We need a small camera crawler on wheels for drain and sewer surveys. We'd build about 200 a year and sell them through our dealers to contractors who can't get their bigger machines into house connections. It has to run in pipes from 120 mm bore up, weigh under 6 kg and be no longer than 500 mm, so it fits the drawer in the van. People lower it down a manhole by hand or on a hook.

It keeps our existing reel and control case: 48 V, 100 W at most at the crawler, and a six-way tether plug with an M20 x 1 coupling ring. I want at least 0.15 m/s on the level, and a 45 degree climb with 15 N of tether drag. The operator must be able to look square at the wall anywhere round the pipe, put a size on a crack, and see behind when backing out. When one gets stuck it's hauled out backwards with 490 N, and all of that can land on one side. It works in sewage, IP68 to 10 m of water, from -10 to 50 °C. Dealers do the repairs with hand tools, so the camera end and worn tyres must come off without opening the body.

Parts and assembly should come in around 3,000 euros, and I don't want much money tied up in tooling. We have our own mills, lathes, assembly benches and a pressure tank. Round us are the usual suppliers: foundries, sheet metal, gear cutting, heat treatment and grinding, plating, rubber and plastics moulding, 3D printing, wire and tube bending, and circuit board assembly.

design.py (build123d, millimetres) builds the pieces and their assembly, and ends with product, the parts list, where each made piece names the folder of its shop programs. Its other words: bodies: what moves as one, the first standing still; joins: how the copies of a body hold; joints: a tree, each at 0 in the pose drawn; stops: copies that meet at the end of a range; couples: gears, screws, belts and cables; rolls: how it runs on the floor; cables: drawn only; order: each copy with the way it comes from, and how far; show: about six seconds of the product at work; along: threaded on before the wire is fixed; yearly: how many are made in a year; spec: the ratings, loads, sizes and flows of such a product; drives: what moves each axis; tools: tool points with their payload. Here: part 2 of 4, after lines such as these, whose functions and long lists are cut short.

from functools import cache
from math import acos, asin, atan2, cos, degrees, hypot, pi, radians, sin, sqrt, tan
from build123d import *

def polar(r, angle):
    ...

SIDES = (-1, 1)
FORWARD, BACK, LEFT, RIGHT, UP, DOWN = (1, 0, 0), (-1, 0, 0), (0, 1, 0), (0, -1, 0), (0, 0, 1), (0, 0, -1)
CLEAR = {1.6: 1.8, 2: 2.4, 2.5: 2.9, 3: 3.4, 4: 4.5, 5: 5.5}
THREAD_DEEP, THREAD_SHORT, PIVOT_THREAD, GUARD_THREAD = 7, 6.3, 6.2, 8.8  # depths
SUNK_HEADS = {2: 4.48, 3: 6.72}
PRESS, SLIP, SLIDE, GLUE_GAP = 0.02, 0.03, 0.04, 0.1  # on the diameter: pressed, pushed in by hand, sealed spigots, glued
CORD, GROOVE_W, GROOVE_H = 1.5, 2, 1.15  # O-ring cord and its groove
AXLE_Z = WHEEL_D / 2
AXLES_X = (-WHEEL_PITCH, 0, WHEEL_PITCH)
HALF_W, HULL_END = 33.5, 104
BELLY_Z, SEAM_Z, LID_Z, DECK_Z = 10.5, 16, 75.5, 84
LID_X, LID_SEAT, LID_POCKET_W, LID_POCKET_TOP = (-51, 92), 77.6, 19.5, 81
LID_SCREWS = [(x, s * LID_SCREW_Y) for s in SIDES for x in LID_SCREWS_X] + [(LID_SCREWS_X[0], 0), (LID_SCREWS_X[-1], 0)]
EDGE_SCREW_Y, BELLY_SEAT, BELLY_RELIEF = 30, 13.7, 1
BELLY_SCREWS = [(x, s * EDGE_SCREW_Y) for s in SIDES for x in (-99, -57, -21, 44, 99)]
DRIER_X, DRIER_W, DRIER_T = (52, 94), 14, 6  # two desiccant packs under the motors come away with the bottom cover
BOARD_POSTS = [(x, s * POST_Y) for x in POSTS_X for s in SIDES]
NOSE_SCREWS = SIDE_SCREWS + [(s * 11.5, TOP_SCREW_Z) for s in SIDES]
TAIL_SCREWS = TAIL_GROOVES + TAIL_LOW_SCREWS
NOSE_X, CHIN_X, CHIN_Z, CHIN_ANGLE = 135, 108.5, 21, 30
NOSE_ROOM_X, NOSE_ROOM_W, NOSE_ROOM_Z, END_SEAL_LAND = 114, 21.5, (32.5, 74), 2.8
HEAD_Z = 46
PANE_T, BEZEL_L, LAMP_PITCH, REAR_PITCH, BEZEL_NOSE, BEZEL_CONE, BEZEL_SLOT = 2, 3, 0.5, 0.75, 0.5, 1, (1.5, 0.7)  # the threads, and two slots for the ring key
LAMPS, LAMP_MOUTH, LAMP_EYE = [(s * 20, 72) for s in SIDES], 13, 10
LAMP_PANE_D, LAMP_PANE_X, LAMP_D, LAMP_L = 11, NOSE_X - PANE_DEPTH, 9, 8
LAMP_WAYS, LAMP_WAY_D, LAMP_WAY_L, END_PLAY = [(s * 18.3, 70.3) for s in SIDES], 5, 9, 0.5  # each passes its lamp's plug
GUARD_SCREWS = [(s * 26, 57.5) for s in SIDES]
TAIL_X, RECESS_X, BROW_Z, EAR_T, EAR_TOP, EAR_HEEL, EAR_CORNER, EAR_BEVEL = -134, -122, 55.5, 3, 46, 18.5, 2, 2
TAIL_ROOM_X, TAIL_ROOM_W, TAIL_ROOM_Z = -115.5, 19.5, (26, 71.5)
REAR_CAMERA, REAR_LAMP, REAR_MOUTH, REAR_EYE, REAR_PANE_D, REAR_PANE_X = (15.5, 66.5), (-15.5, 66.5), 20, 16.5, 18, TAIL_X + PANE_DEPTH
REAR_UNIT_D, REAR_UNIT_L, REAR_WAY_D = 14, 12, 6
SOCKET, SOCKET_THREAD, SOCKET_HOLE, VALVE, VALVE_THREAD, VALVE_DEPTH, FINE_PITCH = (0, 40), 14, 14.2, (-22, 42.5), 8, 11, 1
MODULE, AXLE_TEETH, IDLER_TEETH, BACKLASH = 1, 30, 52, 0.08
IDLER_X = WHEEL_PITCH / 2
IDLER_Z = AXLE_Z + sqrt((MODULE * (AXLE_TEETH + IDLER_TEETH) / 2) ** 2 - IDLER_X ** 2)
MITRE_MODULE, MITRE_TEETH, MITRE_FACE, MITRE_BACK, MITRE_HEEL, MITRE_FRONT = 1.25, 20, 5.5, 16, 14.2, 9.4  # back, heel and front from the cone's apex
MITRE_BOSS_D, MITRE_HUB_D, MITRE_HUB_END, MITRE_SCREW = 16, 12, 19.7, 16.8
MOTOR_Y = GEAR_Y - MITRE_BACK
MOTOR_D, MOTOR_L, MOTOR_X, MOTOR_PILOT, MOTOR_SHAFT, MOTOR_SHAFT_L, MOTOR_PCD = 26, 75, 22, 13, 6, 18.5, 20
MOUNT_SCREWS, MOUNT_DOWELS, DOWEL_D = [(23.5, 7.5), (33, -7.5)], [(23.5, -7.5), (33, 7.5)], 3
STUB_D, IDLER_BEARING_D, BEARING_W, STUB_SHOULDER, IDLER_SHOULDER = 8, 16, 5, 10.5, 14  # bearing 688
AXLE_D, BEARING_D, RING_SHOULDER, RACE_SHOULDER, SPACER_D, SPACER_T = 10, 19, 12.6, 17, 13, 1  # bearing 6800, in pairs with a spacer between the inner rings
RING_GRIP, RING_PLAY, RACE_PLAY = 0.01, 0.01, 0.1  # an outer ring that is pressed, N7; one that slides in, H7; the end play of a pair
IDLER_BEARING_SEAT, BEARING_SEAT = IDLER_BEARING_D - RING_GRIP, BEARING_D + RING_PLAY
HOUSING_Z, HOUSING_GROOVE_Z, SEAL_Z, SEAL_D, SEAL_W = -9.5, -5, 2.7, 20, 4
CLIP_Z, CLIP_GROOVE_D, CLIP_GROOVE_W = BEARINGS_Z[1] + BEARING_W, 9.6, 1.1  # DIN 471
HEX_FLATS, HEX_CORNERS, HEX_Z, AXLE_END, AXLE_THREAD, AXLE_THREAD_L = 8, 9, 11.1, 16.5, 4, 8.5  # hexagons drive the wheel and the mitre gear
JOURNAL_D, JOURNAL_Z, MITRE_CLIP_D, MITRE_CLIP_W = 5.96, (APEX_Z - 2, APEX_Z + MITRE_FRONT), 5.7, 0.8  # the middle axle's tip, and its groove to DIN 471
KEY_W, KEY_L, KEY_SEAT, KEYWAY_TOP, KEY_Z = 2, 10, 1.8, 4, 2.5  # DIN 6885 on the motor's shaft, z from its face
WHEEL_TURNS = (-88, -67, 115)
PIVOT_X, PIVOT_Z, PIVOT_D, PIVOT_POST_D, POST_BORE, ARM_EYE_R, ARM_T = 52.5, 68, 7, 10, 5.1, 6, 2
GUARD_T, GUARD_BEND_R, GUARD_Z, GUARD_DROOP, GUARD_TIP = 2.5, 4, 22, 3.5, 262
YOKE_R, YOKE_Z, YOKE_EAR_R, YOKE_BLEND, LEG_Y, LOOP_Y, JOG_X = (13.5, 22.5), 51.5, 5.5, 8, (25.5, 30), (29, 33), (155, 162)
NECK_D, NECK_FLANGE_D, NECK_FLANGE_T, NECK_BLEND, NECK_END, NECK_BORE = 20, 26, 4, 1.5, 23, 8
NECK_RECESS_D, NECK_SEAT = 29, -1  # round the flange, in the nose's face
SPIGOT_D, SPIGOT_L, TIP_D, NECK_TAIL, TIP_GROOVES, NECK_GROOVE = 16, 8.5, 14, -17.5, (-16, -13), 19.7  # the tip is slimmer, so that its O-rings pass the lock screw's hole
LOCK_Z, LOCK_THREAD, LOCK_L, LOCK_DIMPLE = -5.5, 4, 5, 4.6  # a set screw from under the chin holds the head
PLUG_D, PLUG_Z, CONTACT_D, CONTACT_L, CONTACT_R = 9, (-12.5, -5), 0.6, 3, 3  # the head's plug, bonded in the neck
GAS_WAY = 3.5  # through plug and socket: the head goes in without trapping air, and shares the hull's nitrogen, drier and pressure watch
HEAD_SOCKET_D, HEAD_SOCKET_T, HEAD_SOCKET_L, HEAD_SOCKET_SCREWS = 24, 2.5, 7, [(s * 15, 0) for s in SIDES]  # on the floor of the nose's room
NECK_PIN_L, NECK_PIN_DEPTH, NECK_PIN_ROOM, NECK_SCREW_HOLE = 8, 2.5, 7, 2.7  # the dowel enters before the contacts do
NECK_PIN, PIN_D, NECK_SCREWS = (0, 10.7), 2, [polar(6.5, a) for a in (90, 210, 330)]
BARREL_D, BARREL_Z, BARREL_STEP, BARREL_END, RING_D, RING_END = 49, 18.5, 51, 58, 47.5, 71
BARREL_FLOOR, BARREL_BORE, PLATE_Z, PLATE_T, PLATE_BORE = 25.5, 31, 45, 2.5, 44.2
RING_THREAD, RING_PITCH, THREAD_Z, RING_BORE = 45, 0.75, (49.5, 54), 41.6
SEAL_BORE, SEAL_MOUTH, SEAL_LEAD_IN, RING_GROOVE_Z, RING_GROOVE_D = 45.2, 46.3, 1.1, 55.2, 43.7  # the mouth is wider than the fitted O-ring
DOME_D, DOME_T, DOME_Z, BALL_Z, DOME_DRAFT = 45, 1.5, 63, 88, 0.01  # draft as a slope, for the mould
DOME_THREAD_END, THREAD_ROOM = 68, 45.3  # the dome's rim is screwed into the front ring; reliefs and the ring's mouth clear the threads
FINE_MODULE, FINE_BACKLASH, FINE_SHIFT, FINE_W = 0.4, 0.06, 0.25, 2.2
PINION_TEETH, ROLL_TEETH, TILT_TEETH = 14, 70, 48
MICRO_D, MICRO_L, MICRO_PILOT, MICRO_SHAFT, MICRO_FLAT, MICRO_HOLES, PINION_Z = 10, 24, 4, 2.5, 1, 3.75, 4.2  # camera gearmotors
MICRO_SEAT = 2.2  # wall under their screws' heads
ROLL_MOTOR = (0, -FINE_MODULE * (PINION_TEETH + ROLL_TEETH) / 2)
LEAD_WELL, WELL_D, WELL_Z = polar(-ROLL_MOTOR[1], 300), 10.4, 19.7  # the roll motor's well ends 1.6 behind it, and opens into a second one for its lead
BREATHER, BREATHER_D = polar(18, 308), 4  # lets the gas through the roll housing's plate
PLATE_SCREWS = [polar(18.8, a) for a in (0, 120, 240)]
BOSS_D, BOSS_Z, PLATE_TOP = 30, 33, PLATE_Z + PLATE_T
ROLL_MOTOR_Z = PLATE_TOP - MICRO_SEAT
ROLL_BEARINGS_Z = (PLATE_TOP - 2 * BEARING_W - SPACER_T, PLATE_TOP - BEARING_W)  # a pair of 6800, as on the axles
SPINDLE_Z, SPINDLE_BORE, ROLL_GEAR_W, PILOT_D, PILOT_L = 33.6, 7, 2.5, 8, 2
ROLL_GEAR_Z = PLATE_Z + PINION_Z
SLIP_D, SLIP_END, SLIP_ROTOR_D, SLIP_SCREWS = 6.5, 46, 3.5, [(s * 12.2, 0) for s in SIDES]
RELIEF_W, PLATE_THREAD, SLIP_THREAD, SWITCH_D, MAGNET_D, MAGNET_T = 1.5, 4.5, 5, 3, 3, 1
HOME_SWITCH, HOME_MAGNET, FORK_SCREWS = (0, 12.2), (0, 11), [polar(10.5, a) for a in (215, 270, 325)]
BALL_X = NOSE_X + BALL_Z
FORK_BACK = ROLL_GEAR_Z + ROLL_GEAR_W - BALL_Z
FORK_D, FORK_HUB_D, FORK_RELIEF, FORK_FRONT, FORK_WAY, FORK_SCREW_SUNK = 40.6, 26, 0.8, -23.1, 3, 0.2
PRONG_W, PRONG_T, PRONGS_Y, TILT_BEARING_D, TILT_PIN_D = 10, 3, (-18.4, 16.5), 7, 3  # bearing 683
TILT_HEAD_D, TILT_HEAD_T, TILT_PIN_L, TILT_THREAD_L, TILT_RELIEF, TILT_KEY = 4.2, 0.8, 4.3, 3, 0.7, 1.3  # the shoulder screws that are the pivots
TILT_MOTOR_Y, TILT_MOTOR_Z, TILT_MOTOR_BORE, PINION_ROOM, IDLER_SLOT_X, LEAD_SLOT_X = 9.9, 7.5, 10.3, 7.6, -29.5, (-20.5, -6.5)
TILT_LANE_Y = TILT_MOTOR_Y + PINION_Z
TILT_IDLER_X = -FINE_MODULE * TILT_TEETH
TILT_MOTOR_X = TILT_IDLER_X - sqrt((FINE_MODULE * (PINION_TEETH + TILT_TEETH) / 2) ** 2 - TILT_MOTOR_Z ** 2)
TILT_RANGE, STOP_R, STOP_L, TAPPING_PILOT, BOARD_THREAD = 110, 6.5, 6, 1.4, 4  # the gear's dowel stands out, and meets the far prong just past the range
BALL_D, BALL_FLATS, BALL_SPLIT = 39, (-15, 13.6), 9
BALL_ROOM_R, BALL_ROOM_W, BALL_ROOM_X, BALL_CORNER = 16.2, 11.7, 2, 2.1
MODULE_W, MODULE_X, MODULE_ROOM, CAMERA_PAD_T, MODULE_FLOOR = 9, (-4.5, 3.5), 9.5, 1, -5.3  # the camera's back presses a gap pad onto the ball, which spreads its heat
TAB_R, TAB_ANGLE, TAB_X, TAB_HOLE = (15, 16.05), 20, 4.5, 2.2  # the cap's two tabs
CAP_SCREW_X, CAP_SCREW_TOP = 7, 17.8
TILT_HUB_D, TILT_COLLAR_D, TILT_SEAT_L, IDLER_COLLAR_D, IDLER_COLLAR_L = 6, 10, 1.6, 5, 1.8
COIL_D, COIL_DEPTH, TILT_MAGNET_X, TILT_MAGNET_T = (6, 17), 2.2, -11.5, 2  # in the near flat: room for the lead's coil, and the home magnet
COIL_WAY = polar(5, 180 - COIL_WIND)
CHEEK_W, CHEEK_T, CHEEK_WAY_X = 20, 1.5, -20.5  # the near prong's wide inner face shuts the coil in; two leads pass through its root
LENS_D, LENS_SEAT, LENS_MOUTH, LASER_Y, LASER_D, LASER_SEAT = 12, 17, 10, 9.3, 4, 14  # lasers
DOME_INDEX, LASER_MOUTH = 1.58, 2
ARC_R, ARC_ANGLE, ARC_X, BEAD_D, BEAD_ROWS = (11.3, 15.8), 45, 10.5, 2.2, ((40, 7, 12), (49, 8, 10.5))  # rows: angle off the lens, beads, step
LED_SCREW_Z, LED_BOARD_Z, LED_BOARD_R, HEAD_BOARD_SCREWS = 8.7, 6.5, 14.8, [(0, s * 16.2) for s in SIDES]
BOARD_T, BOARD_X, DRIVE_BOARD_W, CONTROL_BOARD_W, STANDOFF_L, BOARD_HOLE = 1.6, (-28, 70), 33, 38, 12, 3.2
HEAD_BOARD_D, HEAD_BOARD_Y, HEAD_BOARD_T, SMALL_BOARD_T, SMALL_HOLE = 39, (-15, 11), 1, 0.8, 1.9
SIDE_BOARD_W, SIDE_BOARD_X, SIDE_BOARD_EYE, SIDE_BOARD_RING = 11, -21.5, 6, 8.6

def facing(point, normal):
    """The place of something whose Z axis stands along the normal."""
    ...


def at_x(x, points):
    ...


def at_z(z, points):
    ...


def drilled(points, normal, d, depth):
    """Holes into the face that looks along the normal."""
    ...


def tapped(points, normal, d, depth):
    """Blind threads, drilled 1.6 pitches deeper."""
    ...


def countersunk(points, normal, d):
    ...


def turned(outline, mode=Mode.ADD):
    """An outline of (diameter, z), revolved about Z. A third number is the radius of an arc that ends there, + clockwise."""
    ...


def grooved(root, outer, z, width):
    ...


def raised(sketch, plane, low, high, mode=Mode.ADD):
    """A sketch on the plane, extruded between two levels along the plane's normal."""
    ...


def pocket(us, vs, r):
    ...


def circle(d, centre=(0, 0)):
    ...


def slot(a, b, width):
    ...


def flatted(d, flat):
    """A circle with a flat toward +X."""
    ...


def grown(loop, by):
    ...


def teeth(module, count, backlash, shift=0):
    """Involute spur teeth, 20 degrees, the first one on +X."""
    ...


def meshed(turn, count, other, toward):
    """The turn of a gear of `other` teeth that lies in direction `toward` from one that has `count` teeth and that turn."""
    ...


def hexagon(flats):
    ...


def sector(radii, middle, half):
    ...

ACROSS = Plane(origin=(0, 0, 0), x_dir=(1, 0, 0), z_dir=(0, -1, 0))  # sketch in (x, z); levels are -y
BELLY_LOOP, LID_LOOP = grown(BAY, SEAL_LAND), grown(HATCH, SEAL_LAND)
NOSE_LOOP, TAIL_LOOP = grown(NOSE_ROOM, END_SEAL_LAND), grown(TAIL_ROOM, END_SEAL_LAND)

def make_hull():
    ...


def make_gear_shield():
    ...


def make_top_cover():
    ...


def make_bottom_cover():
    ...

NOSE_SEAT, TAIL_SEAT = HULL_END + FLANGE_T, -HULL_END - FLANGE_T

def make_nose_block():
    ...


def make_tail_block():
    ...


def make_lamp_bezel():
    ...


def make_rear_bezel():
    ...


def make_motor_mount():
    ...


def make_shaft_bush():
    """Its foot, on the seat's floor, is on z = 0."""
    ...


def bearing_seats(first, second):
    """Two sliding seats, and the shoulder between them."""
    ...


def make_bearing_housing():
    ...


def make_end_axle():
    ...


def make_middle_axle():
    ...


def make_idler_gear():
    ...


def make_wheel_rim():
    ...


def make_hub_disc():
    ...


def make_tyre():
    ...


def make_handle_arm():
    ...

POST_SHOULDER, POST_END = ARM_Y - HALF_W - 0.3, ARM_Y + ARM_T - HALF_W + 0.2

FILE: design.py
POST_OUTSIDE = [(PIVOT_D - 0.2, POST_END), (PIVOT_D - 0.2, POST_SHOULDER), (PIVOT_POST_D, POST_SHOULDER), (PIVOT_POST_D, 0)]


def make_handle_post():
    with BuildPart() as post:
        turned(POST_OUTSIDE + [(POST_BORE, 0), (POST_BORE, POST_END)])
    return post.part


BEND_X, BEND_Z = NOSE_X + GUARD_T + GUARD_BEND_R, GUARD_Z + GUARD_T + GUARD_BEND_R  # the bend's axis


def guard_yoke():
    """The upright part, down to the bend, in (y, z)."""
    with BuildSketch(mode=Mode.PRIVATE) as s:
        ear_y, ear_z = GUARD_SCREWS[1]
        with Locations((0, HEAD_Z)):
            Circle(YOKE_R[1])
        split(bisect_by=Plane.XZ.offset(-YOKE_Z), keep=Keep.BOTTOM)
        add(pocket((-LEG_Y[1], LEG_Y[1]), (YOKE_Z, ear_z), 0))
        add(slot((-ear_y, ear_z), (ear_y, ear_z), 2 * YOKE_EAR_R))
        fillet([v for v in s.vertices() if abs(v.Y - ear_z - YOKE_EAR_R) < 0.01 and abs(v.X) < ear_y - 1], YOKE_BLEND)
        for side in SIDES:
            add(pocket([side * y for y in LEG_Y], (BEND_Z, ear_z), 0))
        with Locations((0, HEAD_Z)):
            Circle(YOKE_R[0], mode=Mode.SUBTRACT)
        with Locations(*GUARD_SCREWS):
            Circle(CLEAR[5] / 2, mode=Mode.SUBTRACT)
    return s.sketch


def guard_loop():
    """The lying part, in (distance from the bend, y)."""
    with BuildSketch(mode=Mode.PRIVATE) as s:
        centre = GUARD_TIP - LOOP_Y[1] - BEND_X
        for k, lag, mode in ((1, 0, Mode.ADD), (0, 2, Mode.SUBTRACT)):
            half = [(0, LEG_Y[k]), (JOG_X[0] + lag - BEND_X, LEG_Y[k]), (JOG_X[1] + lag - BEND_X, LOOP_Y[k]), (centre, LOOP_Y[k])]
            with BuildLine():
                Polyline(*half[::-1], *[(u, -y) for u, y in half])
                ThreePointArc((centre, -LOOP_Y[k]), (centre + LOOP_Y[k], 0), half[-1])
            make_face(mode=mode)
    return s.sketch


def make_guard():
    with BuildPart() as guard:
        raised(guard_yoke(), Plane.YZ, NOSE_X, NOSE_X + GUARD_T)
        revolve(guard.faces().group_by(Axis.Z)[0], Axis((BEND_X, 0, BEND_Z), RIGHT), 90 - GUARD_DROOP)
        raised(guard_loop(), Plane(Location((BEND_X, 0, BEND_Z), (0, GUARD_DROOP, 0))), -GUARD_BEND_R - GUARD_T, -GUARD_BEND_R)
    return guard.part


# ---------------------------------------------------------------- Camera head
NECK_OUTSIDE = [(NECK_D - 0.8, NECK_END), (NECK_D - SLIDE, NECK_END - 0.6), (NECK_D - SLIDE, NECK_FLANGE_T), (NECK_FLANGE_D - 2 * NECK_BLEND, NECK_FLANGE_T),
                (NECK_FLANGE_D, NECK_FLANGE_T - NECK_BLEND, NECK_BLEND), (NECK_FLANGE_D, NECK_SEAT), (SPIGOT_D - SLIDE, NECK_SEAT), (SPIGOT_D - SLIDE, 0.5 - SPIGOT_L), (SPIGOT_D - 1, -SPIGOT_L),
                (TIP_D - SLIDE, -SPIGOT_L), (TIP_D - SLIDE, NECK_TAIL + 0.6), (TIP_D - 1, NECK_TAIL)]
NECK_INSIDE = [(PLUG_D + 1, NECK_TAIL), (PLUG_D + GLUE_GAP, NECK_TAIL + 0.5), (PLUG_D + GLUE_GAP, PLUG_Z[1]), (NECK_BORE, PLUG_Z[1]), (NECK_BORE, NECK_END)]
DIMPLE, DIMPLE_PILOT = [(0, -SPIGOT_D / 2, LOCK_Z)], 2


def make_camera_neck():
    with BuildPart() as neck:
        turned(NECK_OUTSIDE + NECK_INSIDE)
        grooved(NECK_D - 2 * GROOVE_H, NECK_D, NECK_GROOVE, GROOVE_W)
        for z in TIP_GROOVES:
            grooved(TIP_D - 2 * GROOVE_H, TIP_D, z, GROOVE_W)
        tapped(at_z(NECK_END, NECK_SCREWS), UP, 2.5, THREAD_SHORT)
        drilled(at_z(NECK_SEAT, [NECK_PIN]), DOWN, PIN_D - PRESS, NECK_PIN_DEPTH)
        drilled(DIMPLE, RIGHT, DIMPLE_PILOT, DIMPLE_PILOT)
        countersunk(DIMPLE, RIGHT, LOCK_DIMPLE)
    return neck.part


BARREL_OUTSIDE = [(RING_D - 0.3, BARREL_END), (RING_D, BARREL_END - 0.15), (RING_D, BARREL_STEP), (BARREL_D - 0.6, BARREL_STEP), (BARREL_D, BARREL_STEP - 0.3), (BARREL_D, BARREL_Z + 0.5), (BARREL_D - 1, BARREL_Z)]
BARREL_SOCKET = [(NECK_D + 0.8, BARREL_Z), (NECK_D, BARREL_Z + 0.6), (NECK_D, NECK_END), (NECK_BORE, NECK_END)]


def barrel_inside(thread):
    return [(NECK_BORE, BARREL_FLOOR), (BARREL_BORE, BARREL_FLOOR), (BARREL_BORE, PLATE_Z), (PLATE_BORE, PLATE_Z), (PLATE_BORE, THREAD_Z[0]), (thread, THREAD_Z[0]),
            (thread, THREAD_Z[1]), (SEAL_BORE, THREAD_Z[1]), (SEAL_BORE, BARREL_END - SEAL_LEAD_IN), (SEAL_MOUTH, BARREL_END)]


def make_camera_barrel():
    with BuildPart() as barrel:
        turned(BARREL_OUTSIDE + BARREL_SOCKET + barrel_inside(RING_THREAD))
        grooved(PLATE_BORE - 1, THREAD_ROOM, THREAD_Z[0] - RELIEF_W, RELIEF_W)
        drilled(at_z(PLATE_Z, [ROLL_MOTOR, LEAD_WELL]), UP, WELL_D, PLATE_Z - WELL_Z)
        drilled(at_z(BARREL_FLOOR, NECK_SCREWS), UP, NECK_SCREW_HOLE, BARREL_FLOOR - NECK_END)
        tapped(at_z(PLATE_Z, PLATE_SCREWS), UP, 2, PLATE_THREAD)
    return barrel.part


RING_Z, RING_LAND_Z = THREAD_Z[0] - 0.7, THREAD_Z[1] + 0.3
RING_OUTSIDE = [(RING_D - 0.4, RING_END), (RING_D, RING_END - 0.2), (RING_D, BARREL_END + 0.15), (RING_D - 0.3, BARREL_END), (SEAL_BORE - SLIDE, BARREL_END), (SEAL_BORE - SLIDE, RING_LAND_Z),
                (RING_THREAD, RING_LAND_Z), (RING_THREAD, RING_Z + 0.5), (RING_THREAD - 1, RING_Z)]
DOME_THREAD_Z = DOME_Z + RELIEF_W


def ring_inside(thread):
    return [(RING_BORE, RING_Z), (RING_BORE, DOME_Z), (thread, DOME_Z), (thread, DOME_THREAD_END), (THREAD_ROOM, DOME_THREAD_END), (THREAD_ROOM, RING_END)]


def make_front_ring():
    with BuildPart() as ring:
        turned(RING_OUTSIDE + ring_inside(RING_THREAD))
        grooved(RING_GROOVE_D, RING_THREAD, RING_LAND_Z - RELIEF_W, RELIEF_W)
        grooved(RING_GROOVE_D, SEAL_BORE, RING_GROOVE_Z, RELIEF_W)
        grooved(RING_BORE, THREAD_ROOM, DOME_Z, RELIEF_W)
    return ring.part


DOME_RIM, DOME_NECK = DOME_Z - BALL_Z, DOME_THREAD_END - BALL_Z  # z from the ball's centre
CROWN_D = DOME_D + 2 * DOME_DRAFT * DOME_NECK
DOME_BORE = CROWN_D - 2 * DOME_T
DOME_OUTSIDE = [(0, CROWN_D / 2), (CROWN_D, 0, CROWN_D / 2), (DOME_D, DOME_NECK), (DOME_D, DOME_RIM + 0.5), (DOME_D - 1, DOME_RIM)]
DOME_INSIDE = [(DOME_BORE - 2 * DOME_DRAFT * DOME_RIM, DOME_RIM), (DOME_BORE, 0), (0, DOME_BORE / 2, -DOME_BORE / 2)]


def make_dome():
    with BuildPart() as dome:
        turned(DOME_OUTSIDE + DOME_INSIDE)
    return dome.part


ROLL_HOUSING_OUTSIDE = [(PLATE_BORE - 0.05, PLATE_TOP), (PLATE_BORE - 0.05, PLATE_Z + 0.3), (PLATE_BORE - 0.65, PLATE_Z), (BOSS_D, PLATE_Z), (BOSS_D, BOSS_Z)]
ROLL_HOUSING_INSIDE = [(BEARING_D + 0.6, BOSS_Z), (BEARING_SEAT, BOSS_Z + 0.3), *bearing_seats(*ROLL_BEARINGS_Z), (BEARING_SEAT, PLATE_TOP - 0.3), (BEARING_D + 0.6, PLATE_TOP)]
ROLL_MOTOR_SCREWS = [(s * MICRO_HOLES, ROLL_MOTOR[1]) for s in SIDES]


def make_roll_housing():
    with BuildPart() as housing:
        turned(ROLL_HOUSING_OUTSIDE + ROLL_HOUSING_INSIDE)
        raised(slot(ROLL_MOTOR, (0, -PLATE_BORE / 2), WELL_D), Plane.XY, BOSS_Z, ROLL_MOTOR_Z, Mode.SUBTRACT)
        drilled(at_z(PLATE_TOP, [ROLL_MOTOR]), UP, MICRO_PILOT, PLATE_T)
        drilled(at_z(PLATE_TOP, ROLL_MOTOR_SCREWS), UP, CLEAR[1.6], PLATE_T)
        drilled(at_z(PLATE_TOP, [BREATHER]), UP, BREATHER_D, PLATE_T)
        drilled(at_z(PLATE_TOP, PLATE_SCREWS), UP, CLEAR[2], PLATE_T)
        countersunk(at_z(PLATE_TOP, PLATE_SCREWS), UP, SUNK_HEADS[2])
        drilled(at_z(PLATE_TOP, [HOME_SWITCH]), UP, SWITCH_D + GLUE_GAP, PLATE_TOP - BOSS_Z)
        tapped(at_z(BOSS_Z, SLIP_SCREWS), DOWN, 2, SLIP_THREAD)
    return housing.part


ROLL_GEAR_TOP = ROLL_GEAR_Z + ROLL_GEAR_W
ROLL_CLIP_Z = ROLL_BEARINGS_Z[0] - CLIP_GROOVE_W


def carrier_outside(rim):
    return [(PILOT_D - 0.7, ROLL_GEAR_TOP + PILOT_L), (PILOT_D - 0.1, ROLL_GEAR_TOP + PILOT_L - 0.3), (PILOT_D - 0.1, ROLL_GEAR_TOP), (rim, ROLL_GEAR_TOP), (rim, ROLL_GEAR_Z),
            (RING_SHOULDER, ROLL_GEAR_Z), (RING_SHOULDER, PLATE_TOP), (AXLE_D, PLATE_TOP), (AXLE_D, SPINDLE_Z + 0.3), (AXLE_D - 0.6, SPINDLE_Z)]


CARRIER_INSIDE = [(SPINDLE_BORE, SPINDLE_Z), (SPINDLE_BORE, SLIP_END + 0.5), (SLIP_ROTOR_D + GLUE_GAP, SLIP_END + 0.5), (SLIP_ROTOR_D + GLUE_GAP, ROLL_GEAR_TOP + PILOT_L)]


def make_roll_carrier():
    with BuildPart() as carrier:
        raised(teeth(FINE_MODULE, ROLL_TEETH, FINE_BACKLASH, -FINE_SHIFT), Plane.XY, ROLL_GEAR_Z, ROLL_GEAR_TOP)
        drilled([(0, 0, ROLL_GEAR_TOP)], UP, SPINDLE_BORE, ROLL_GEAR_W)
        turned(carrier_outside(RING_SHOULDER + 1) + CARRIER_INSIDE)
        grooved(CLIP_GROOVE_D, AXLE_D + 1, ROLL_CLIP_Z, CLIP_GROOVE_W)
        drilled(at_z(ROLL_GEAR_TOP, FORK_SCREWS), UP, 2, ROLL_GEAR_W)
        drilled(at_z(ROLL_GEAR_Z, [HOME_MAGNET]), DOWN, MAGNET_D + GLUE_GAP, MAGNET_T)
    return carrier.part


def make_pinion():
    with BuildPart() as pinion:
        raised(teeth(FINE_MODULE, PINION_TEETH, FINE_BACKLASH, FINE_SHIFT), Plane.XY, 0, FINE_W)
        raised(flatted(MICRO_SHAFT + SLIP, MICRO_FLAT + SLIP / 2), Plane.XY, 0, FINE_W, Mode.SUBTRACT)
    return pinion.part


def make_tilt_idler():
    with BuildPart() as idler:
        raised(teeth(FINE_MODULE, TILT_TEETH, FINE_BACKLASH, -FINE_SHIFT), Plane.XY, 0, FINE_W)
        raised(circle(IDLER_COLLAR_D), Plane.XY, -IDLER_COLLAR_L, 0)
        drilled([(0, 0, FINE_W)], UP, TILT_PIN_D, FINE_W + IDLER_COLLAR_L)
    return idler.part


TILT_COLLAR_Z, TILT_GEAR_Y = BALL_FLATS[1] - TILT_LANE_Y, TILT_LANE_Y + FINE_W


def make_tilt_gear():
    with BuildPart() as gear:
        raised(teeth(FINE_MODULE, TILT_TEETH, FINE_BACKLASH, FINE_SHIFT), Plane.XY, 0, FINE_W)
        raised(circle(TILT_COLLAR_D), Plane.XY, TILT_COLLAR_Z, 0)
        drilled([(0, 0, FINE_W)], UP, TILT_HUB_D, FINE_W - TILT_COLLAR_Z)
        countersunk([(0, 0, TILT_COLLAR_Z)], DOWN, TILT_HUB_D + 0.6)
        drilled([(STOP_R, 0, FINE_W)], UP, PIN_D - PRESS, FINE_W)
    return gear.part


TILT_PIN_END, TILT_RELIEF_D = -TILT_PIN_L - TILT_THREAD_L, 1.5
PIVOT_OUTSIDE = [(TILT_HEAD_D, TILT_HEAD_T), (TILT_HEAD_D, 0), (TILT_PIN_D - SLIP, 0), (TILT_PIN_D - SLIP, 0.3 - TILT_PIN_L), (TILT_PIN_D - 0.4, -TILT_PIN_L), (2, -TILT_PIN_L),
                 (2, TILT_PIN_END + 0.25), (TILT_RELIEF_D, TILT_PIN_END)]


def make_tilt_pivot():
    with BuildPart() as pivot:
        turned([(0, TILT_HEAD_T), *PIVOT_OUTSIDE, (0, TILT_PIN_END)])
        grooved(TILT_RELIEF_D, TILT_PIN_D, -TILT_PIN_L - TILT_RELIEF, TILT_RELIEF)
        drilled([(0, 0, TILT_HEAD_T)], UP, TILT_KEY, 1.5 * TILT_KEY)
        raised(hexagon(TILT_KEY), Plane.XY, TILT_HEAD_T - TILT_KEY, TILT_HEAD_T, Mode.SUBTRACT)
    return pivot.part


FORK_NEAR, FORK_FAR, MOTOR_WALL_Y = PRONGS_Y[0], PRONGS_Y[1] + PRONG_T, TILT_MOTOR_Y + MICRO_SEAT
CHEEK_Y = (FORK_NEAR + PRONG_T - CHEEK_T, FORK_NEAR + PRONG_T)
TILT_MOTOR_SCREWS = [(TILT_MOTOR_X + s * MICRO_HOLES, MOTOR_WALL_Y, TILT_MOTOR_Z) for s in SIDES]
IDLER_SLOT_Y, IDLER_SLOT_W, FORK_SCREW_MOUTH = (MOTOR_WALL_Y + PRONGS_Y[1]) / 2, PRONGS_Y[1] - MOTOR_WALL_Y, SUNK_HEADS[2] + 2 * FORK_SCREW_SUNK

def make_tilt_fork():
    with BuildPart() as fork:
        raised(circle(FORK_HUB_D), Plane.YZ, FORK_BACK, FORK_FRONT)
        raised(circle(FORK_D) & pocket((FORK_NEAR, FORK_FAR), (-FORK_D, FORK_D), 0), Plane.YZ, FORK_BACK + FORK_RELIEF, FORK_FRONT)
        raised(pocket((FORK_NEAR, CHEEK_Y[0]), (-FORK_D, FORK_D), 0) - pocket((FORK_NEAR, 0), (-PRONG_W / 2, PRONG_W / 2), 0), Plane.YZ, FORK_BACK, FORK_FRONT, Mode.SUBTRACT)
        raised(slot((FORK_FRONT, 0), (0, 0), CHEEK_W), ACROSS, -CHEEK_Y[1], -CHEEK_Y[0])
        for y in PRONGS_Y:
            raised(slot((FORK_FRONT - PRONG_W / 2, 0), (0, 0), PRONG_W), ACROSS, -y - PRONG_T, -y)
        raised(slot((IDLER_SLOT_X, IDLER_SLOT_Y), (0, IDLER_SLOT_Y), IDLER_SLOT_W), Plane.XY, -FORK_D, PRONG_W / 2, Mode.SUBTRACT)
        raised(pocket((FORK_BACK, FORK_FRONT), (PRONG_W / 2, FORK_D), 0), ACROSS, -FORK_D, -MOTOR_WALL_Y, Mode.SUBTRACT)
        drilled([(TILT_MOTOR_X, FORK_FAR, TILT_MOTOR_Z)], LEFT, PINION_ROOM, FORK_FAR - MOTOR_WALL_Y)
        drilled([(TILT_MOTOR_X, FORK_NEAR, TILT_MOTOR_Z)], RIGHT, TILT_MOTOR_BORE, TILT_MOTOR_Y - FORK_NEAR)
        drilled([(TILT_MOTOR_X, TILT_MOTOR_Y, TILT_MOTOR_Z)], RIGHT, MICRO_PILOT, MICRO_SEAT)
        drilled(TILT_MOTOR_SCREWS, LEFT, CLEAR[1.6], MICRO_SEAT)
        # Ways for the leads of the motor, the side board and the ball; the last also lets a driver reach the idler's pivot
        raised(slot((TILT_MOTOR_X, TILT_MOTOR_Z), (CHEEK_WAY_X, TILT_MOTOR_Z), FORK_WAY), ACROSS, -HEAD_BOARD_Y[0], -FORK_NEAR, Mode.SUBTRACT)
        drilled([(CHEEK_WAY_X, CHEEK_Y[0], -TILT_MOTOR_Z)], RIGHT, FORK_WAY, CHEEK_T)
        raised(slot(*[(x, 0) for x in LEAD_SLOT_X], FORK_WAY), ACROSS, -FORK_NEAR - PRONG_T, -FORK_NEAR, Mode.SUBTRACT)
        drilled([(0, FORK_FAR, 0)], LEFT, TILT_BEARING_D - RING_GRIP, FORK_FAR - FORK_NEAR)
        countersunk([(0, FORK_FAR, 0)], LEFT, TILT_BEARING_D + 0.6)
        countersunk([(0, FORK_NEAR, 0)], RIGHT, TILT_BEARING_D + 0.6)
        drilled([(TILT_IDLER_X, FORK_FAR, 0)], LEFT, 2, PRONG_T)
        drilled([(FORK_BACK, 0, 0)], BACK, PILOT_D, PILOT_L + 0.3)
        drilled([(FORK_FRONT, 0, 0)], FORWARD, FORK_WAY, FORK_FRONT - FORK_BACK)
        drilled(at_x(FORK_FRONT, FORK_SCREWS), FORWARD, CLEAR[2], FORK_FRONT - FORK_BACK)
        countersunk(at_x(FORK_FRONT, FORK_SCREWS), FORWARD, FORK_SCREW_MOUTH)
        tapped(at_x(FORK_FRONT, HEAD_BOARD_SCREWS), FORWARD, 1.6, BOARD_THREAD)
    return fork.part


BALL_ENDS = (FORK_NEAR + PRONG_T, PRONGS_Y[1])  # the bearings' inner rings are clamped against them
MODULE_POCKET = ((-MODULE_ROOM, MODULE_ROOM), (-MODULE_ROOM, MODULE_ROOM), BALL_CORNER)


def ball_room():
    with BuildSketch(mode=Mode.PRIVATE) as s:
        Circle(BALL_ROOM_R)
        Rectangle(2 * BALL_ROOM_W, BALL_D, mode=Mode.INTERSECT)
        fillet([v for v in s.vertices() if abs(v.Y) > 1], BALL_CORNER)
    return s.sketch


def ball_skin(low, high):
    Sphere(BALL_D / 2, rotation=(0, 90, 0))
    raised(pocket(BALL_FLATS, (-BALL_D, BALL_D), 0), Plane.YZ, low, high, Mode.INTERSECT)


def make_lens_ball():
    with BuildPart() as ball:
        ball_skin(-BALL_D, BALL_SPLIT)
        raised(ball_room(), Plane.YZ, BALL_ROOM_X, BALL_SPLIT, Mode.SUBTRACT)
        raised(pocket(*MODULE_POCKET), Plane.YZ, MODULE_FLOOR, BALL_ROOM_X, Mode.SUBTRACT)
        raised(circle(TILT_HUB_D - SLIP), ACROSS, -TILT_GEAR_Y, -BALL_FLATS[1])
        for side, flat, end in zip(SIDES, BALL_FLATS, BALL_ENDS):
            raised(circle(TILT_HEAD_D), ACROSS, *sorted((-flat, -end)))
            drilled([(0, end, 0)], (0, side, 0), TILT_PIN_D, TILT_SEAT_L)
            drilled([(0, end, 0)], (0, side, 0), 2, abs(end) - MODULE_ROOM)
            drilled([(CAP_SCREW_X, 0, side * BALL_D / 2)], (0, 0, side), 2, BALL_D / 2 - TAB_R[0])
        drilled([(STOP_R, BALL_FLATS[1], 0)], LEFT, PIN_D + SLIP, BALL_FLATS[1] - BALL_ROOM_W)
        raised(circle(COIL_D[1]) - circle(COIL_D[0]), ACROSS, -BALL_FLATS[0] - COIL_DEPTH, -BALL_FLATS[0], Mode.SUBTRACT)
        drilled([(COIL_WAY[0], BALL_FLATS[0], COIL_WAY[1])], RIGHT, FORK_WAY, -BALL_FLATS[0] - BALL_ROOM_W)
        drilled([(TILT_MAGNET_X, BALL_FLATS[0], 0)], RIGHT, MAGNET_D + GLUE_GAP, COIL_DEPTH)
    return ball.part


refracted = lambda d: degrees(asin(2 * LASER_Y / d) - asin(2 * LASER_Y / d / DOME_INDEX))
LASER_TOE = refracted(DOME_BORE) - refracted(CROWN_D)
LASERS = [Rot(0, 0, -s * LASER_TOE) * facing((LASER_SEAT, s * LASER_Y, 0), FORWARD) for s in SIDES]


def make_ball_cap():
    with BuildPart() as cap:
        ball_skin(BALL_SPLIT, BALL_D)
        drilled([(BALL_SPLIT, 0, 0)], BACK, LENS_D + 2 * GLUE_GAP, LENS_SEAT - BALL_SPLIT)
        drilled([(BALL_SPLIT, 0, 0)], BACK, LENS_MOUTH, BALL_D)
        with Locations(*LASERS):
            Cylinder(LASER_D / 2 + GLUE_GAP, LASER_SEAT, align=(Align.CENTER, Align.CENTER, Align.MAX), mode=Mode.SUBTRACT)
            Cylinder(LASER_MOUTH / 2, BALL_D, mode=Mode.SUBTRACT)
        drilled([(BALL_SPLIT, 0, s * LED_SCREW_Z) for s in SIDES], BACK, TAPPING_PILOT, 5.5)
        for side in SIDES:
            raised(sector((ARC_R[0], LED_BOARD_R - 0.3), 90 * side, ARC_ANGLE), Plane.YZ, BALL_SPLIT, ARC_X, Mode.SUBTRACT)
            raised(sector(ARC_R, 90 * side, ARC_ANGLE), Plane.YZ, ARC_X, BALL_D, Mode.SUBTRACT)
            raised(sector(TAB_R, 90 * side, TAB_ANGLE), Plane.YZ, TAB_X, BALL_SPLIT)
            drilled([(CAP_SCREW_X, 0, side * BALL_ROOM_R)], (0, 0, side), TAB_HOLE, BALL_ROOM_R - LED_BOARD_R)
    return cap.part


def make_lamp_lens():
    with BuildPart() as lens:
        Sphere(BALL_D / 2 - 0.5, rotation=(0, 90, 0))
        raised(sector((ARC_R[0] + GLUE_GAP, ARC_R[1] - GLUE_GAP), 90, ARC_ANGLE - 0.5), Plane.YZ, ARC_X, BALL_D, Mode.INTERSECT)
        for off, beads, step in BEAD_ROWS:
            x, r = polar(BALL_D / 2 - 0.8, off)
            with Locations(*[(x, *polar(r + 0.5, 90 + step * (k - (beads - 1) / 2))) for k in range(beads)]):
                Sphere(BEAD_D / 2)
    return lens.part


# ---------------------------------------------------------------- Boards
def hull_board_outline(width):
    return pocket(BOARD_X, (-width / 2, width / 2), 2) - [circle(BOARD_HOLE, p) for p in BOARD_POSTS]


def head_board_outline():
    disc = circle(HEAD_BOARD_D) & pocket(HEAD_BOARD_Y, (-HEAD_BOARD_D, HEAD_BOARD_D), 0)
    return disc - circle(FORK_WAY) - [circle(SMALL_HOLE, p) for p in HEAD_BOARD_SCREWS]


def side_board_outline():
    strip = slot((2 * SIDE_BOARD_X, 0), (0, 0), SIDE_BOARD_W) & pocket((SIDE_BOARD_X, SIDE_BOARD_W), (-SIDE_BOARD_W, SIDE_BOARD_W), 0)
    return strip - circle(SIDE_BOARD_EYE)


def led_board_outline():
    return (circle(2 * LED_BOARD_R) & pocket((0.3 - BALL_ROOM_W, BALL_ROOM_W - 0.3), (LED_BOARD_Z, BALL_D), 0)) - circle(SMALL_HOLE, (0, LED_SCREW_Z))


def board(outline, thickness):
    with BuildPart() as laminate:
        raised(outline, Plane.XY, 0, thickness)
    return laminate.part


def make_drive_board():
    return board(hull_board_outline(DRIVE_BOARD_W), BOARD_T)


def make_control_board():
    return board(hull_board_outline(CONTROL_BOARD_W), BOARD_T)


def make_head_board():
    return board(head_board_outline(), HEAD_BOARD_T)


def make_side_board():
    return board(side_board_outline(), SMALL_BOARD_T)


def make_led_board():
    return board(led_board_outline(), SMALL_BOARD_T)


# ---------------------------------------------------------------- Bought parts
def steps(*rows):
    """A round part from rows of (diameter, from z, to z)."""
    with BuildPart() as part:
        turned([(0, rows[0][1]), *[p for d, low, high in rows for p in ((d, low), (d, high))], (0, rows[-1][2])])
    return part.part


def tube(bore, d, length):
    with BuildPart() as part:
        turned([(bore, 0), (d, 0), (d, length), (bore, length)])
    return part.part


@cache
def screw(kind, d, length):
    head, high, key = {"cap": {2: (3.8, 2, 1.5), 2.5: (4.5, 2.5, 2), 3: (5.5, 3, 2.5)}, "button": {4: (7.6, 2.2, 2.5), 5: (9.5, 2.75, 3)}, "low": {5: (9, 1.5, 3)},
                       "sunk": {2: (SUNK_HEADS[2], 0, 1.3), 3: (SUNK_HEADS[3], 0, 2)}, "pan": {1.6: (3.2, 1.3, 0), 1.7: (3.2, 1.4, 0), 2: (4, 1.6, 0), 3: (5.6, 2.4, 0), 5: (9.5, 3.7, 0)}, "set": {2: (2, 0, 0.9), 3: (3, 0, 1.5), 4: (4, 0, 2)}}[kind][d]
    crown = {"button": [(d, 0), (head, 0), (head, 0.15 * high), (0.8 * head, 0.6 * high), (0.4 * head, high)], "pan": [(d, 0), (head, 0), (head, 0.45 * high), (0.6 * head, high)],
             "sunk": [(d, (d - head) / 2), (head, 0)], "set": [(d, 0)]}.get(kind, [(d, 0), (head, 0), (head, 0.9 * high), (head - 0.2 * high, high)])
    with BuildPart() as part:
        turned([(0, -length), (0.76 * d, -length), (d, 0.12 * d - length), *crown, (0, high)])
        if key:
            raised(hexagon(key), Plane.XY, high - 0.5 * d, high, Mode.SUBTRACT)
        else:
            for turn in (0, 90):
                raised(slot(polar(0.2 * head, turn), polar(-0.2 * head, turn), 0.12 * head), Plane.XY, high / 2, high, Mode.SUBTRACT)
    return part.part


def nut(d, flats, thickness):
    with BuildPart() as part:
        raised(hexagon(flats), Plane.XY, 0, thickness)
        drilled([(0, 0, thickness)], UP, d, thickness)
    return part.part


def bearing(bore, d, width):
    """Inner and outer ring."""
    parting = bore + (d - bore) * 0.325
    return tube(bore, parting, width), tube(parting + 0.1, d, width)


def o_ring(bore, cord):
    with BuildPart() as part:
        Torus((bore + cord) / 2, cord / 2)
    return part.part


def loop_ring(loop):
    """An O-ring as it lies in its groove; its middle plane is z = 0."""
    with BuildPart() as part:
        path = pocket(*loop).wire()
        sweep(Plane(origin=path @ 0, z_dir=path % 0) * circle(CORD), path)
    return part.part


def loop_size(loop):
    (u0, u1), (v0, v1), r = loop
    return round((2 * (u1 - u0 + v1 - v0) - (8 - 2 * pi) * r) / pi - CORD)


def circlip(groove, d, thickness):
    with BuildPart() as part:
        turned([(groove, 0), (d, 0), (d, thickness), (groove, thickness)])
        raised(pocket((0, d), (-0.5, 0.5), 0), Plane.XY, 0, thickness, Mode.SUBTRACT)
    return part.part


def make_lip_seal():
    """Its open side, toward the pressure, is on z = 0."""
    with BuildPart() as seal:
        turned([(SEAL_D, 0), (SEAL_D, SEAL_W), (AXLE_D + 1.2, SEAL_W), (AXLE_D + 1.2, SEAL_W - 1.5), (AXLE_D - 0.4, 1.2), (AXLE_D + 1.5, 0.5),
                (AXLE_D + 3, 0.5), (AXLE_D + 3, SEAL_W - 1.5), (SEAL_D - 2, SEAL_W - 1.5), (SEAL_D - 2, 0)])
    return seal.part


def make_motor_key():
    with BuildPart() as key:
        raised(slot((0, KEY_W / 2), (0, KEY_L - KEY_W / 2), KEY_W), Plane.YZ, KEY_SEAT, KEY_SEAT + KEY_W)
    return key.part


@cache
def mitre_teeth():
    """A straight mitre gear with spherical involute flanks; the apex is the origin, the first tooth on +X."""
    cone, distance = pi / 4, MITRE_MODULE * MITRE_TEETH / sqrt(2)
    base, tip, root = asin(sin(cone) * cos(radians(20))), cone + atan2(MITRE_MODULE, distance), cone - atan2(1.25 * MITRE_MODULE, distance)
    involute = lambda g: acos(min(cos(g) / cos(base), 1)) / sin(base) - acos(min(tan(base) / tan(g), 1))
    half = lambda g: degrees((pi / 2 - BACKLASH / MITRE_MODULE) / MITRE_TEETH + involute(cone) - involute(g))
    rise = [root, base, (base + cone) / 2, cone, (cone + tip) / 2, tip]
    outline = [(tan(g), 360 * k / MITRE_TEETH + side * half(g)) for k in range(MITRE_TEETH) for side in SIDES for g in rise[::-side]]
    on_cone = lambda g, along: (2 * along / cos(g - cone) * sin(g), along / cos(g - cone) * cos(g))
    inner = distance - MITRE_FACE
    with BuildPart(mode=Mode.PRIVATE) as gear:
        loft([Face(Wire.make_polygon([(*polar(z * r, a), z) for r, a in outline])) for z in (MITRE_FRONT - 2, MITRE_BACK)], ruled=True)
        heel, toe = on_cone(tip - 0.005, distance), on_cone(tip - 0.005, inner)
        turned([(0, MITRE_FRONT), (2 * (inner * sqrt(2) - MITRE_FRONT), MITRE_FRONT), toe, heel, (heel[0] - 2 * (MITRE_HEEL - heel[1]), MITRE_HEEL), (0, MITRE_HEEL)], Mode.INTERSECT)
    return gear.part


def make_axle_mitre():
    with BuildPart() as gear:
        add(mitre_teeth())
        turned([(0, MITRE_FRONT + 1), (MITRE_BOSS_D, MITRE_FRONT + 1), (MITRE_BOSS_D, MITRE_BACK), (0, MITRE_BACK)])
        raised(hexagon(HEX_FLATS), Plane.XY, 0, MITRE_BACK, Mode.SUBTRACT)
    return gear.part


def make_motor_mitre():
    with BuildPart() as gear:
        add(mitre_teeth())
        turned([(0, MITRE_FRONT + 1), (MITRE_HUB_D, MITRE_FRONT + 1), (MITRE_HUB_D, MITRE_HUB_END), (0, MITRE_HUB_END)])
        drilled([(0, 0, MITRE_HUB_END)], UP, MOTOR_SHAFT, MITRE_HUB_END)
        raised(pocket((0, KEYWAY_TOP), (-KEY_W / 2, KEY_W / 2), 0), Plane.XY, 0, MITRE_HUB_END, Mode.SUBTRACT)
        drilled([(0, MITRE_HUB_D / 2, MITRE_SCREW)], LEFT, 3, MITRE_HUB_D / 2)
    return gear.part


MOTOR_HOLES = [polar(MOTOR_PCD / 2, a) for a in range(45, 360, 90)]
MICRO_SCREWS = [(s * MICRO_HOLES, 0) for s in SIDES]


def make_drive_motor():
    """Face on z = 0: gearbox, motor and encoder behind it."""
    with BuildPart() as motor:
        add(steps((MOTOR_D - 2, -MOTOR_L, 6 - MOTOR_L), (MOTOR_D - 0.4, 6 - MOTOR_L, -31), (MOTOR_D, -31, 0), (MOTOR_PILOT - 0.02, 0, 2)))
        drilled([(0, 0, 2)], UP, MOTOR_SHAFT + 0.04, 10)
        drilled(at_z(0, MOTOR_HOLES), UP, 3, 6)
    return motor.part


def make_drive_shaft():
    with BuildPart() as shaft:
        add(steps((MOTOR_SHAFT, -8, MOTOR_SHAFT_L)))
        raised(slot((0, KEY_Z + KEY_W / 2), (0, KEY_Z + KEY_L - KEY_W / 2), KEY_W), Plane.YZ, KEY_SEAT, MOTOR_SHAFT, Mode.SUBTRACT)
    return shaft.part


def make_camera_motor():
    with BuildPart() as motor:
        add(steps((MICRO_D - 0.4, -MICRO_L, -10), (MICRO_D, -10, 0), (MICRO_PILOT - 0.02, 0, 1)))
        drilled([(0, 0, 1)], UP, MICRO_SHAFT + 0.04, 4)
        drilled(at_z(0, MICRO_SCREWS), UP, 1.6, 2.5)
    return motor.part


def make_camera_shaft():
    with BuildPart() as shaft:
        add(steps((MICRO_SHAFT, -3, PLATE_T)))
        raised(flatted(MICRO_SHAFT, MICRO_FLAT), Plane.XY, PLATE_T, PINION_Z + FINE_W)
    return shaft.part


def make_slip_ring():
    with BuildPart() as ring:
        raised(slot(*SLIP_SCREWS, 5) + circle(10), Plane.XY, BOSS_Z - 1, BOSS_Z)
        add(steps((SLIP_D, BOSS_Z, SLIP_END)))
        drilled([(0, 0, SLIP_END)], UP, SLIP_ROTOR_D + 0.04, 6)
        drilled(at_z(BOSS_Z, SLIP_SCREWS), UP, CLEAR[2], 1)
    return ring.part


def make_camera_module():
    with BuildPart() as camera:
        raised(pocket((-MODULE_W, MODULE_W), (-MODULE_W, MODULE_W), 1), Plane.XY, *MODULE_X)
        turned([(0, MODULE_X[1]), (LENS_D, MODULE_X[1]), (LENS_D, LENS_SEAT), (LENS_MOUTH - 0.4, LENS_SEAT), (LENS_MOUTH - 0.4, LENS_SEAT + 1.8), (LENS_MOUTH - 2, LENS_SEAT + 1.8), (4, LENS_SEAT + 1), (0, LENS_SEAT + 1.3)])
    return camera.part


def spot_lamp(d, length):
    """An LED in its reflector; the mouth is on z = 0."""
    with BuildPart() as lamp:
        turned([(0, -length), (d, -length), (d, 0), (d - 1, 0), (d / 3, -d / 2), (d / 3, 1 - d / 2), (0, 1.3 - d / 2)])
    return lamp.part


def make_tether_socket():
    """Panel face on z = 0; M20 x 1 for the plug's coupling ring, six pins and a key."""
    with BuildPart() as socket:
        add(steps((SOCKET_THREAD, -14, 0), (24, 0, 3), (20, 3, 14)))
        grooved(17, 21, 0, GROOVE_H)
        drilled([(0, 0, 14)], UP, 16, 9)
        with Locations(*[(*polar(4.5, 60 * k), 8.5) for k in range(6)]):
            Cylinder(0.6, 7)
        with Locations((0, 7.6, 9)):
            Box(2, 1.6, 8)
    return socket.part


CONTACTS = [polar(CONTACT_R, 30 * k) for k in range(12)]
HEAD_SOCKET_Z = NOSE_ROOM_X - NOSE_X


def make_head_plug():
    with BuildPart() as plug:
        add(steps((PLUG_D, *PLUG_Z)))
        with Locations(*at_z(PLUG_Z[0] - CONTACT_L / 2, CONTACTS)):
            Cylinder(CONTACT_D / 2, CONTACT_L)
        drilled([(0, 0, PLUG_Z[1])], UP, GAS_WAY, PLUG_Z[1] - PLUG_Z[0])
    return plug.part


def make_head_socket():
    with BuildPart() as socket:
        back, pilot = HEAD_SOCKET_Z - HEAD_SOCKET_T, NECK_TAIL - END_PLAY
        add(steps((11, HEAD_SOCKET_Z - HEAD_SOCKET_L, back), (HEAD_SOCKET_D, back, HEAD_SOCKET_Z), (TIP_D - SLIDE, HEAD_SOCKET_Z, pilot), (PLUG_D - 0.2, pilot, PLUG_Z[0])))
        raised(slot(*HEAD_SOCKET_SCREWS, 8), Plane.XY, back, HEAD_SOCKET_Z)
        drilled([(0, 0, PLUG_Z[0])], UP, GAS_WAY, PLUG_Z[0] - HEAD_SOCKET_Z + HEAD_SOCKET_L)
        drilled(at_z(HEAD_SOCKET_Z, HEAD_SOCKET_SCREWS), UP, CLEAR[3], HEAD_SOCKET_T)
        drilled(at_z(PLUG_Z[0], CONTACTS), UP, CONTACT_D, CONTACT_L + END_PLAY)
    return socket.part


def make_fill_valve():
    with BuildPart() as valve:
        add(steps((VALVE_THREAD, -5, 0), (8.5, 0, 12), (9.5, 12, 23)))
        raised(hexagon(12), Plane.XY, 0, 2.5)
        raised(hexagon(10), Plane.XY, 12, 21.5)
        grooved(VALVE_THREAD + 0.2, 10.8, 0, 0.75)
        drilled([(0, 0, 23)], UP, 7, 0.5)
        drilled([(0, 0, 23)], UP, 2, 1.2)
    return valve.part


def make_standoff():
    with BuildPart() as standoff:
        raised(hexagon(5), Plane.XY, 0, STANDOFF_L)
        add(steps((3, -6, 0)))
        drilled([(0, 0, STANDOFF_L)], UP, 3, 6)
    return standoff.part


def make_harness_clip():
    """Shut; its adhesive back is on z = 0."""
    with BuildPart() as clip:
        loop = ((-15.5, 15.5), (-11, 0), 1.5)
        raised(pocket(*loop) - pocket(*grown(loop, -1)), Plane.YZ, 0, 7)
    return clip.part


def slab(us, vs, r, low, high):
    with BuildPart() as part:
        raised(pocket(us, vs, r), Plane.XY, low, high)
    return part.part


# ---------------------------------------------------------------- Places
HALVES = (Rot(0, 0, 0), Rot(0, 0, 180))  # the left drive is the right one turned about Z
IDLER_SLOPE = degrees(atan2(IDLER_Z - AXLE_Z, IDLER_X))


def train(start):
    """Turns of a side's five gears, rear to front, each wheel as near to its wish as the teeth allow."""
    turns = [start[0]]
    for wish in start[1:]:
        idler = meshed(turns[-1], AXLE_TEETH, IDLER_TEETH, IDLER_SLOPE)
        turn, step = meshed(idler, IDLER_TEETH, AXLE_TEETH, -IDLER_SLOPE), 360 / AXLE_TEETH
        turns += [idler, turn + step * round((wish - turn) / step)]
    return turns


TURNS = train(WHEEL_TURNS)
outward = lambda x, y, z: Location((x, y, z), (90, 0, 0))
HOUSINGS = [half * outward(x, -HALF_W, AXLE_Z) for half in HALVES for x in AXLES_X]
WHEELS = [place * Rot(0, 0, turn) for place, turn in zip(HOUSINGS, TURNS[::2] * 2)]
ENDS, MIDDLES = [WHEELS[k] for k in (0, 2, 3, 5)], [WHEELS[k] for k in (1, 4)]
STUBS = [half * outward(e * IDLER_X, 0, IDLER_Z) for half in HALVES for e in SIDES]
IDLERS = [place * Rot(0, 0, turn) for place, turn in zip(STUBS, TURNS[1::2] * 2)]
APEXES = [half * Plane(origin=(0, -MOTOR_Y, AXLE_Z), x_dir=RIGHT, z_dir=FORWARD).location for half in HALVES]
MOTORS = [place * Pos(0, 0, MOTOR_X) * Rot(180, 0, 0) for place in APEXES]
MITRE_TURN = 180 / MITRE_TEETH - TURNS[2] % (360 / MITRE_TEETH)  # the set screw looks down
MOTOR_MITRES = [place * Rot(0, 0, MITRE_TURN) for place in APEXES]
forward = lambda x, y, z: Plane(origin=(x, y, z), x_dir=LEFT, z_dir=FORWARD).location
HEAD, BALL = forward(NOSE_X, 0, HEAD_Z), Pos(BALL_X, 0, HEAD_Z)
leftward = lambda x, y, z: BALL * Location((x, y, z), (-90, 0, 0))
CAMERA_MOTORS = [HEAD * Pos(*ROLL_MOTOR, ROLL_MOTOR_Z), leftward(TILT_MOTOR_X, TILT_MOTOR_Y, TILT_MOTOR_Z)]
TILT_IDLER_TURN = meshed(0, TILT_TEETH, TILT_TEETH, 180)
PINION_TURNS = [meshed(0, ROLL_TEETH, PINION_TEETH, 270), meshed(TILT_IDLER_TURN, TILT_TEETH, PINION_TEETH, degrees(atan2(-TILT_MOTOR_Z, TILT_MOTOR_X - TILT_IDLER_X)))]
POSTS = [facing((PIVOT_X, s * HALF_W, PIVOT_Z), (0, s, 0)) for s in SIDES]
LOCK_TOP = HEAD_Z - SPIGOT_D / 2 + (LOCK_DIMPLE - 0.76 * LOCK_THREAD) / 2 - LOCK_L  # the screw's chamfered tip lies in the dimple
up = lambda z: Pos(0, 0, z)
on = lambda points, normal: [facing(p, normal) for p in points]

if __name__ == "__main__":
    cap_8, rings_688, rings_6800, rings_683 = screw("cap", 3, 8), bearing(STUB_D, IDLER_BEARING_D, BEARING_W), bearing(AXLE_D, BEARING_D, BEARING_W), bearing(TILT_PIN_D, TILT_BEARING_D, PRONG_T)
    mount, motor, shaft, motor_mitre, axle_mitre, idler = make_motor_mount(), make_drive_motor(), make_drive_shaft(), make_motor_mitre(), make_axle_mitre(), make_idler_gear()
    housing, end_axle, middle_axle, lip_seal, spacer = make_bearing_housing(), make_end_axle(), make_middle_axle(), make_lip_seal(), tube(AXLE_D + 0.05, SPACER_D, SPACER_T)
    rim, disc, tyre, arm, post, shield = make_wheel_rim(), make_hub_disc(), make_tyre(), make_handle_arm(), make_handle_post(), make_gear_shield()
    camera_motor, pinion, pivot, lamp_lens, led_board, standoff = make_camera_motor(), make_pinion(), make_tilt_pivot(), make_lamp_lens(), make_led_board(), make_standoff()
    axle_clip, mitre_clip, washer = circlip(CLIP_GROOVE_D, SPACER_D, 1), circlip(MITRE_CLIP_D, HEX_CORNERS + 1, 0.7), tube(4.3, 9, 0.8)
    housing_ring, spigot_ring = o_ring(30.5, CORD), o_ring(11.5, CORD)
    dowel, motor_key, bush, camera_shaft, laser = steps((DOWEL_D, 0, 8)), make_motor_key(), make_shaft_bush(), make_camera_shaft(), steps((LASER_D, -10, 0))
    lamp, lamp_pane, rear_pane = spot_lamp(LAMP_D, LAMP_L), steps((LAMP_PANE_D, 0, PANE_T)), steps((REAR_PANE_D, 0, PANE_T))
    lamp_bezel, rear_bezel, drier = make_lamp_bezel(), make_rear_bezel(), slab(DRIER_X, (-DRIER_W, DRIER_W), 3, 0, DRIER_T)
    sunk = CORD / 2 - GROOVE_H  # of an O-ring's middle plane, from the face that has its groove
    tilt_bearings = [BALL * facing((0, y, 0), (0, s, 0)) for y, s in zip(BALL_ENDS, SIDES)]
    tilt_pivots = [p * up(PRONG_T) for p in tilt_bearings] + [BALL * facing((TILT_IDLER_X, PRONGS_Y[1] - TILT_PIN_L, 0), RIGHT)]
    assembly = Compound(children=[
        Location() * make_hull(),  # Hull-1
        Location() * make_top_cover(),  # Top cover-1
        Location() * make_bottom_cover(),  # Bottom cover-1
        Location() * make_nose_block(),  # Nose block-1
        Location() * make_tail_block(),  # Tail block-1
        up(LID_Z - sunk) * loop_ring(LID_LOOP),  # Top cover O-ring-1
        up(SEAM_Z + sunk) * loop_ring(BELLY_LOOP),  # Bottom cover O-ring-1
        forward(HULL_END - sunk, 0, 0) * loop_ring(NOSE_LOOP),  # Nose O-ring-1
        forward(sunk - HULL_END, 0, 0) * loop_ring(TAIL_LOOP),  # Tail O-ring-1
        *[p * cap_8 for p in on(at_z(LID_SEAT, LID_SCREWS), UP)],  # Top cover screw
        *[p * cap_8 for p in on(at_z(BELLY_SEAT, BELLY_SCREWS), DOWN)],  # Bottom cover screw
        *[p * cap_8 for p in on(at_x(NOSE_SEAT, NOSE_SCREWS), FORWARD)],  # Nose screw
        *[p * cap_8 for p in on(at_x(TAIL_SEAT, TAIL_SCREWS), BACK)],  # Tail screw

        *[p * lamp for p in on(at_x(LAMP_PANE_X - 0.5, LAMPS), FORWARD)],  # Front lamp
        *[p * lamp_pane for p in on(at_x(LAMP_PANE_X, LAMPS), FORWARD)],  # Lamp window
        *[p * lamp_bezel for p in on(at_x(NOSE_X, LAMPS), FORWARD)],  # Lamp bezel
        facing((REAR_PANE_X + 0.5, *REAR_CAMERA), BACK) * steps((REAR_UNIT_D, -REAR_UNIT_L, -2), (REAR_UNIT_D - 4, -2, 0)),  # Rear camera-1
        facing((REAR_PANE_X + 0.5, *REAR_LAMP), BACK) * spot_lamp(REAR_UNIT_D, REAR_UNIT_L),  # Rear lamp-1
        *[p * rear_pane for p in on(at_x(REAR_PANE_X, [REAR_CAMERA, REAR_LAMP]), BACK)],  # Rear window
        *[p * rear_bezel for p in on(at_x(TAIL_X, [REAR_CAMERA, REAR_LAMP]), BACK)],  # Rear bezel
        Plane(origin=(RECESS_X, *SOCKET), x_dir=RIGHT, z_dir=BACK).location * make_tether_socket(),  # Tether socket-1
        facing((RECESS_X + sunk, *SOCKET), BACK) * o_ring(17.5, CORD),  # Socket O-ring-1
        facing((TAIL_ROOM_X, *SOCKET), FORWARD) * nut(SOCKET_THREAD, 17, 3),  # Socket nut, thread lock-1
        facing((RECESS_X, *VALVE), BACK) * make_fill_valve(),  # Fill valve-1
        facing((RECESS_X - 0.25, *VALVE), BACK) * o_ring(8.5, 1),  # Valve O-ring-1
        *[half * up(SEAM_Z - BELLY_RELIEF) * drier for half in HALVES],  # Desiccant pack
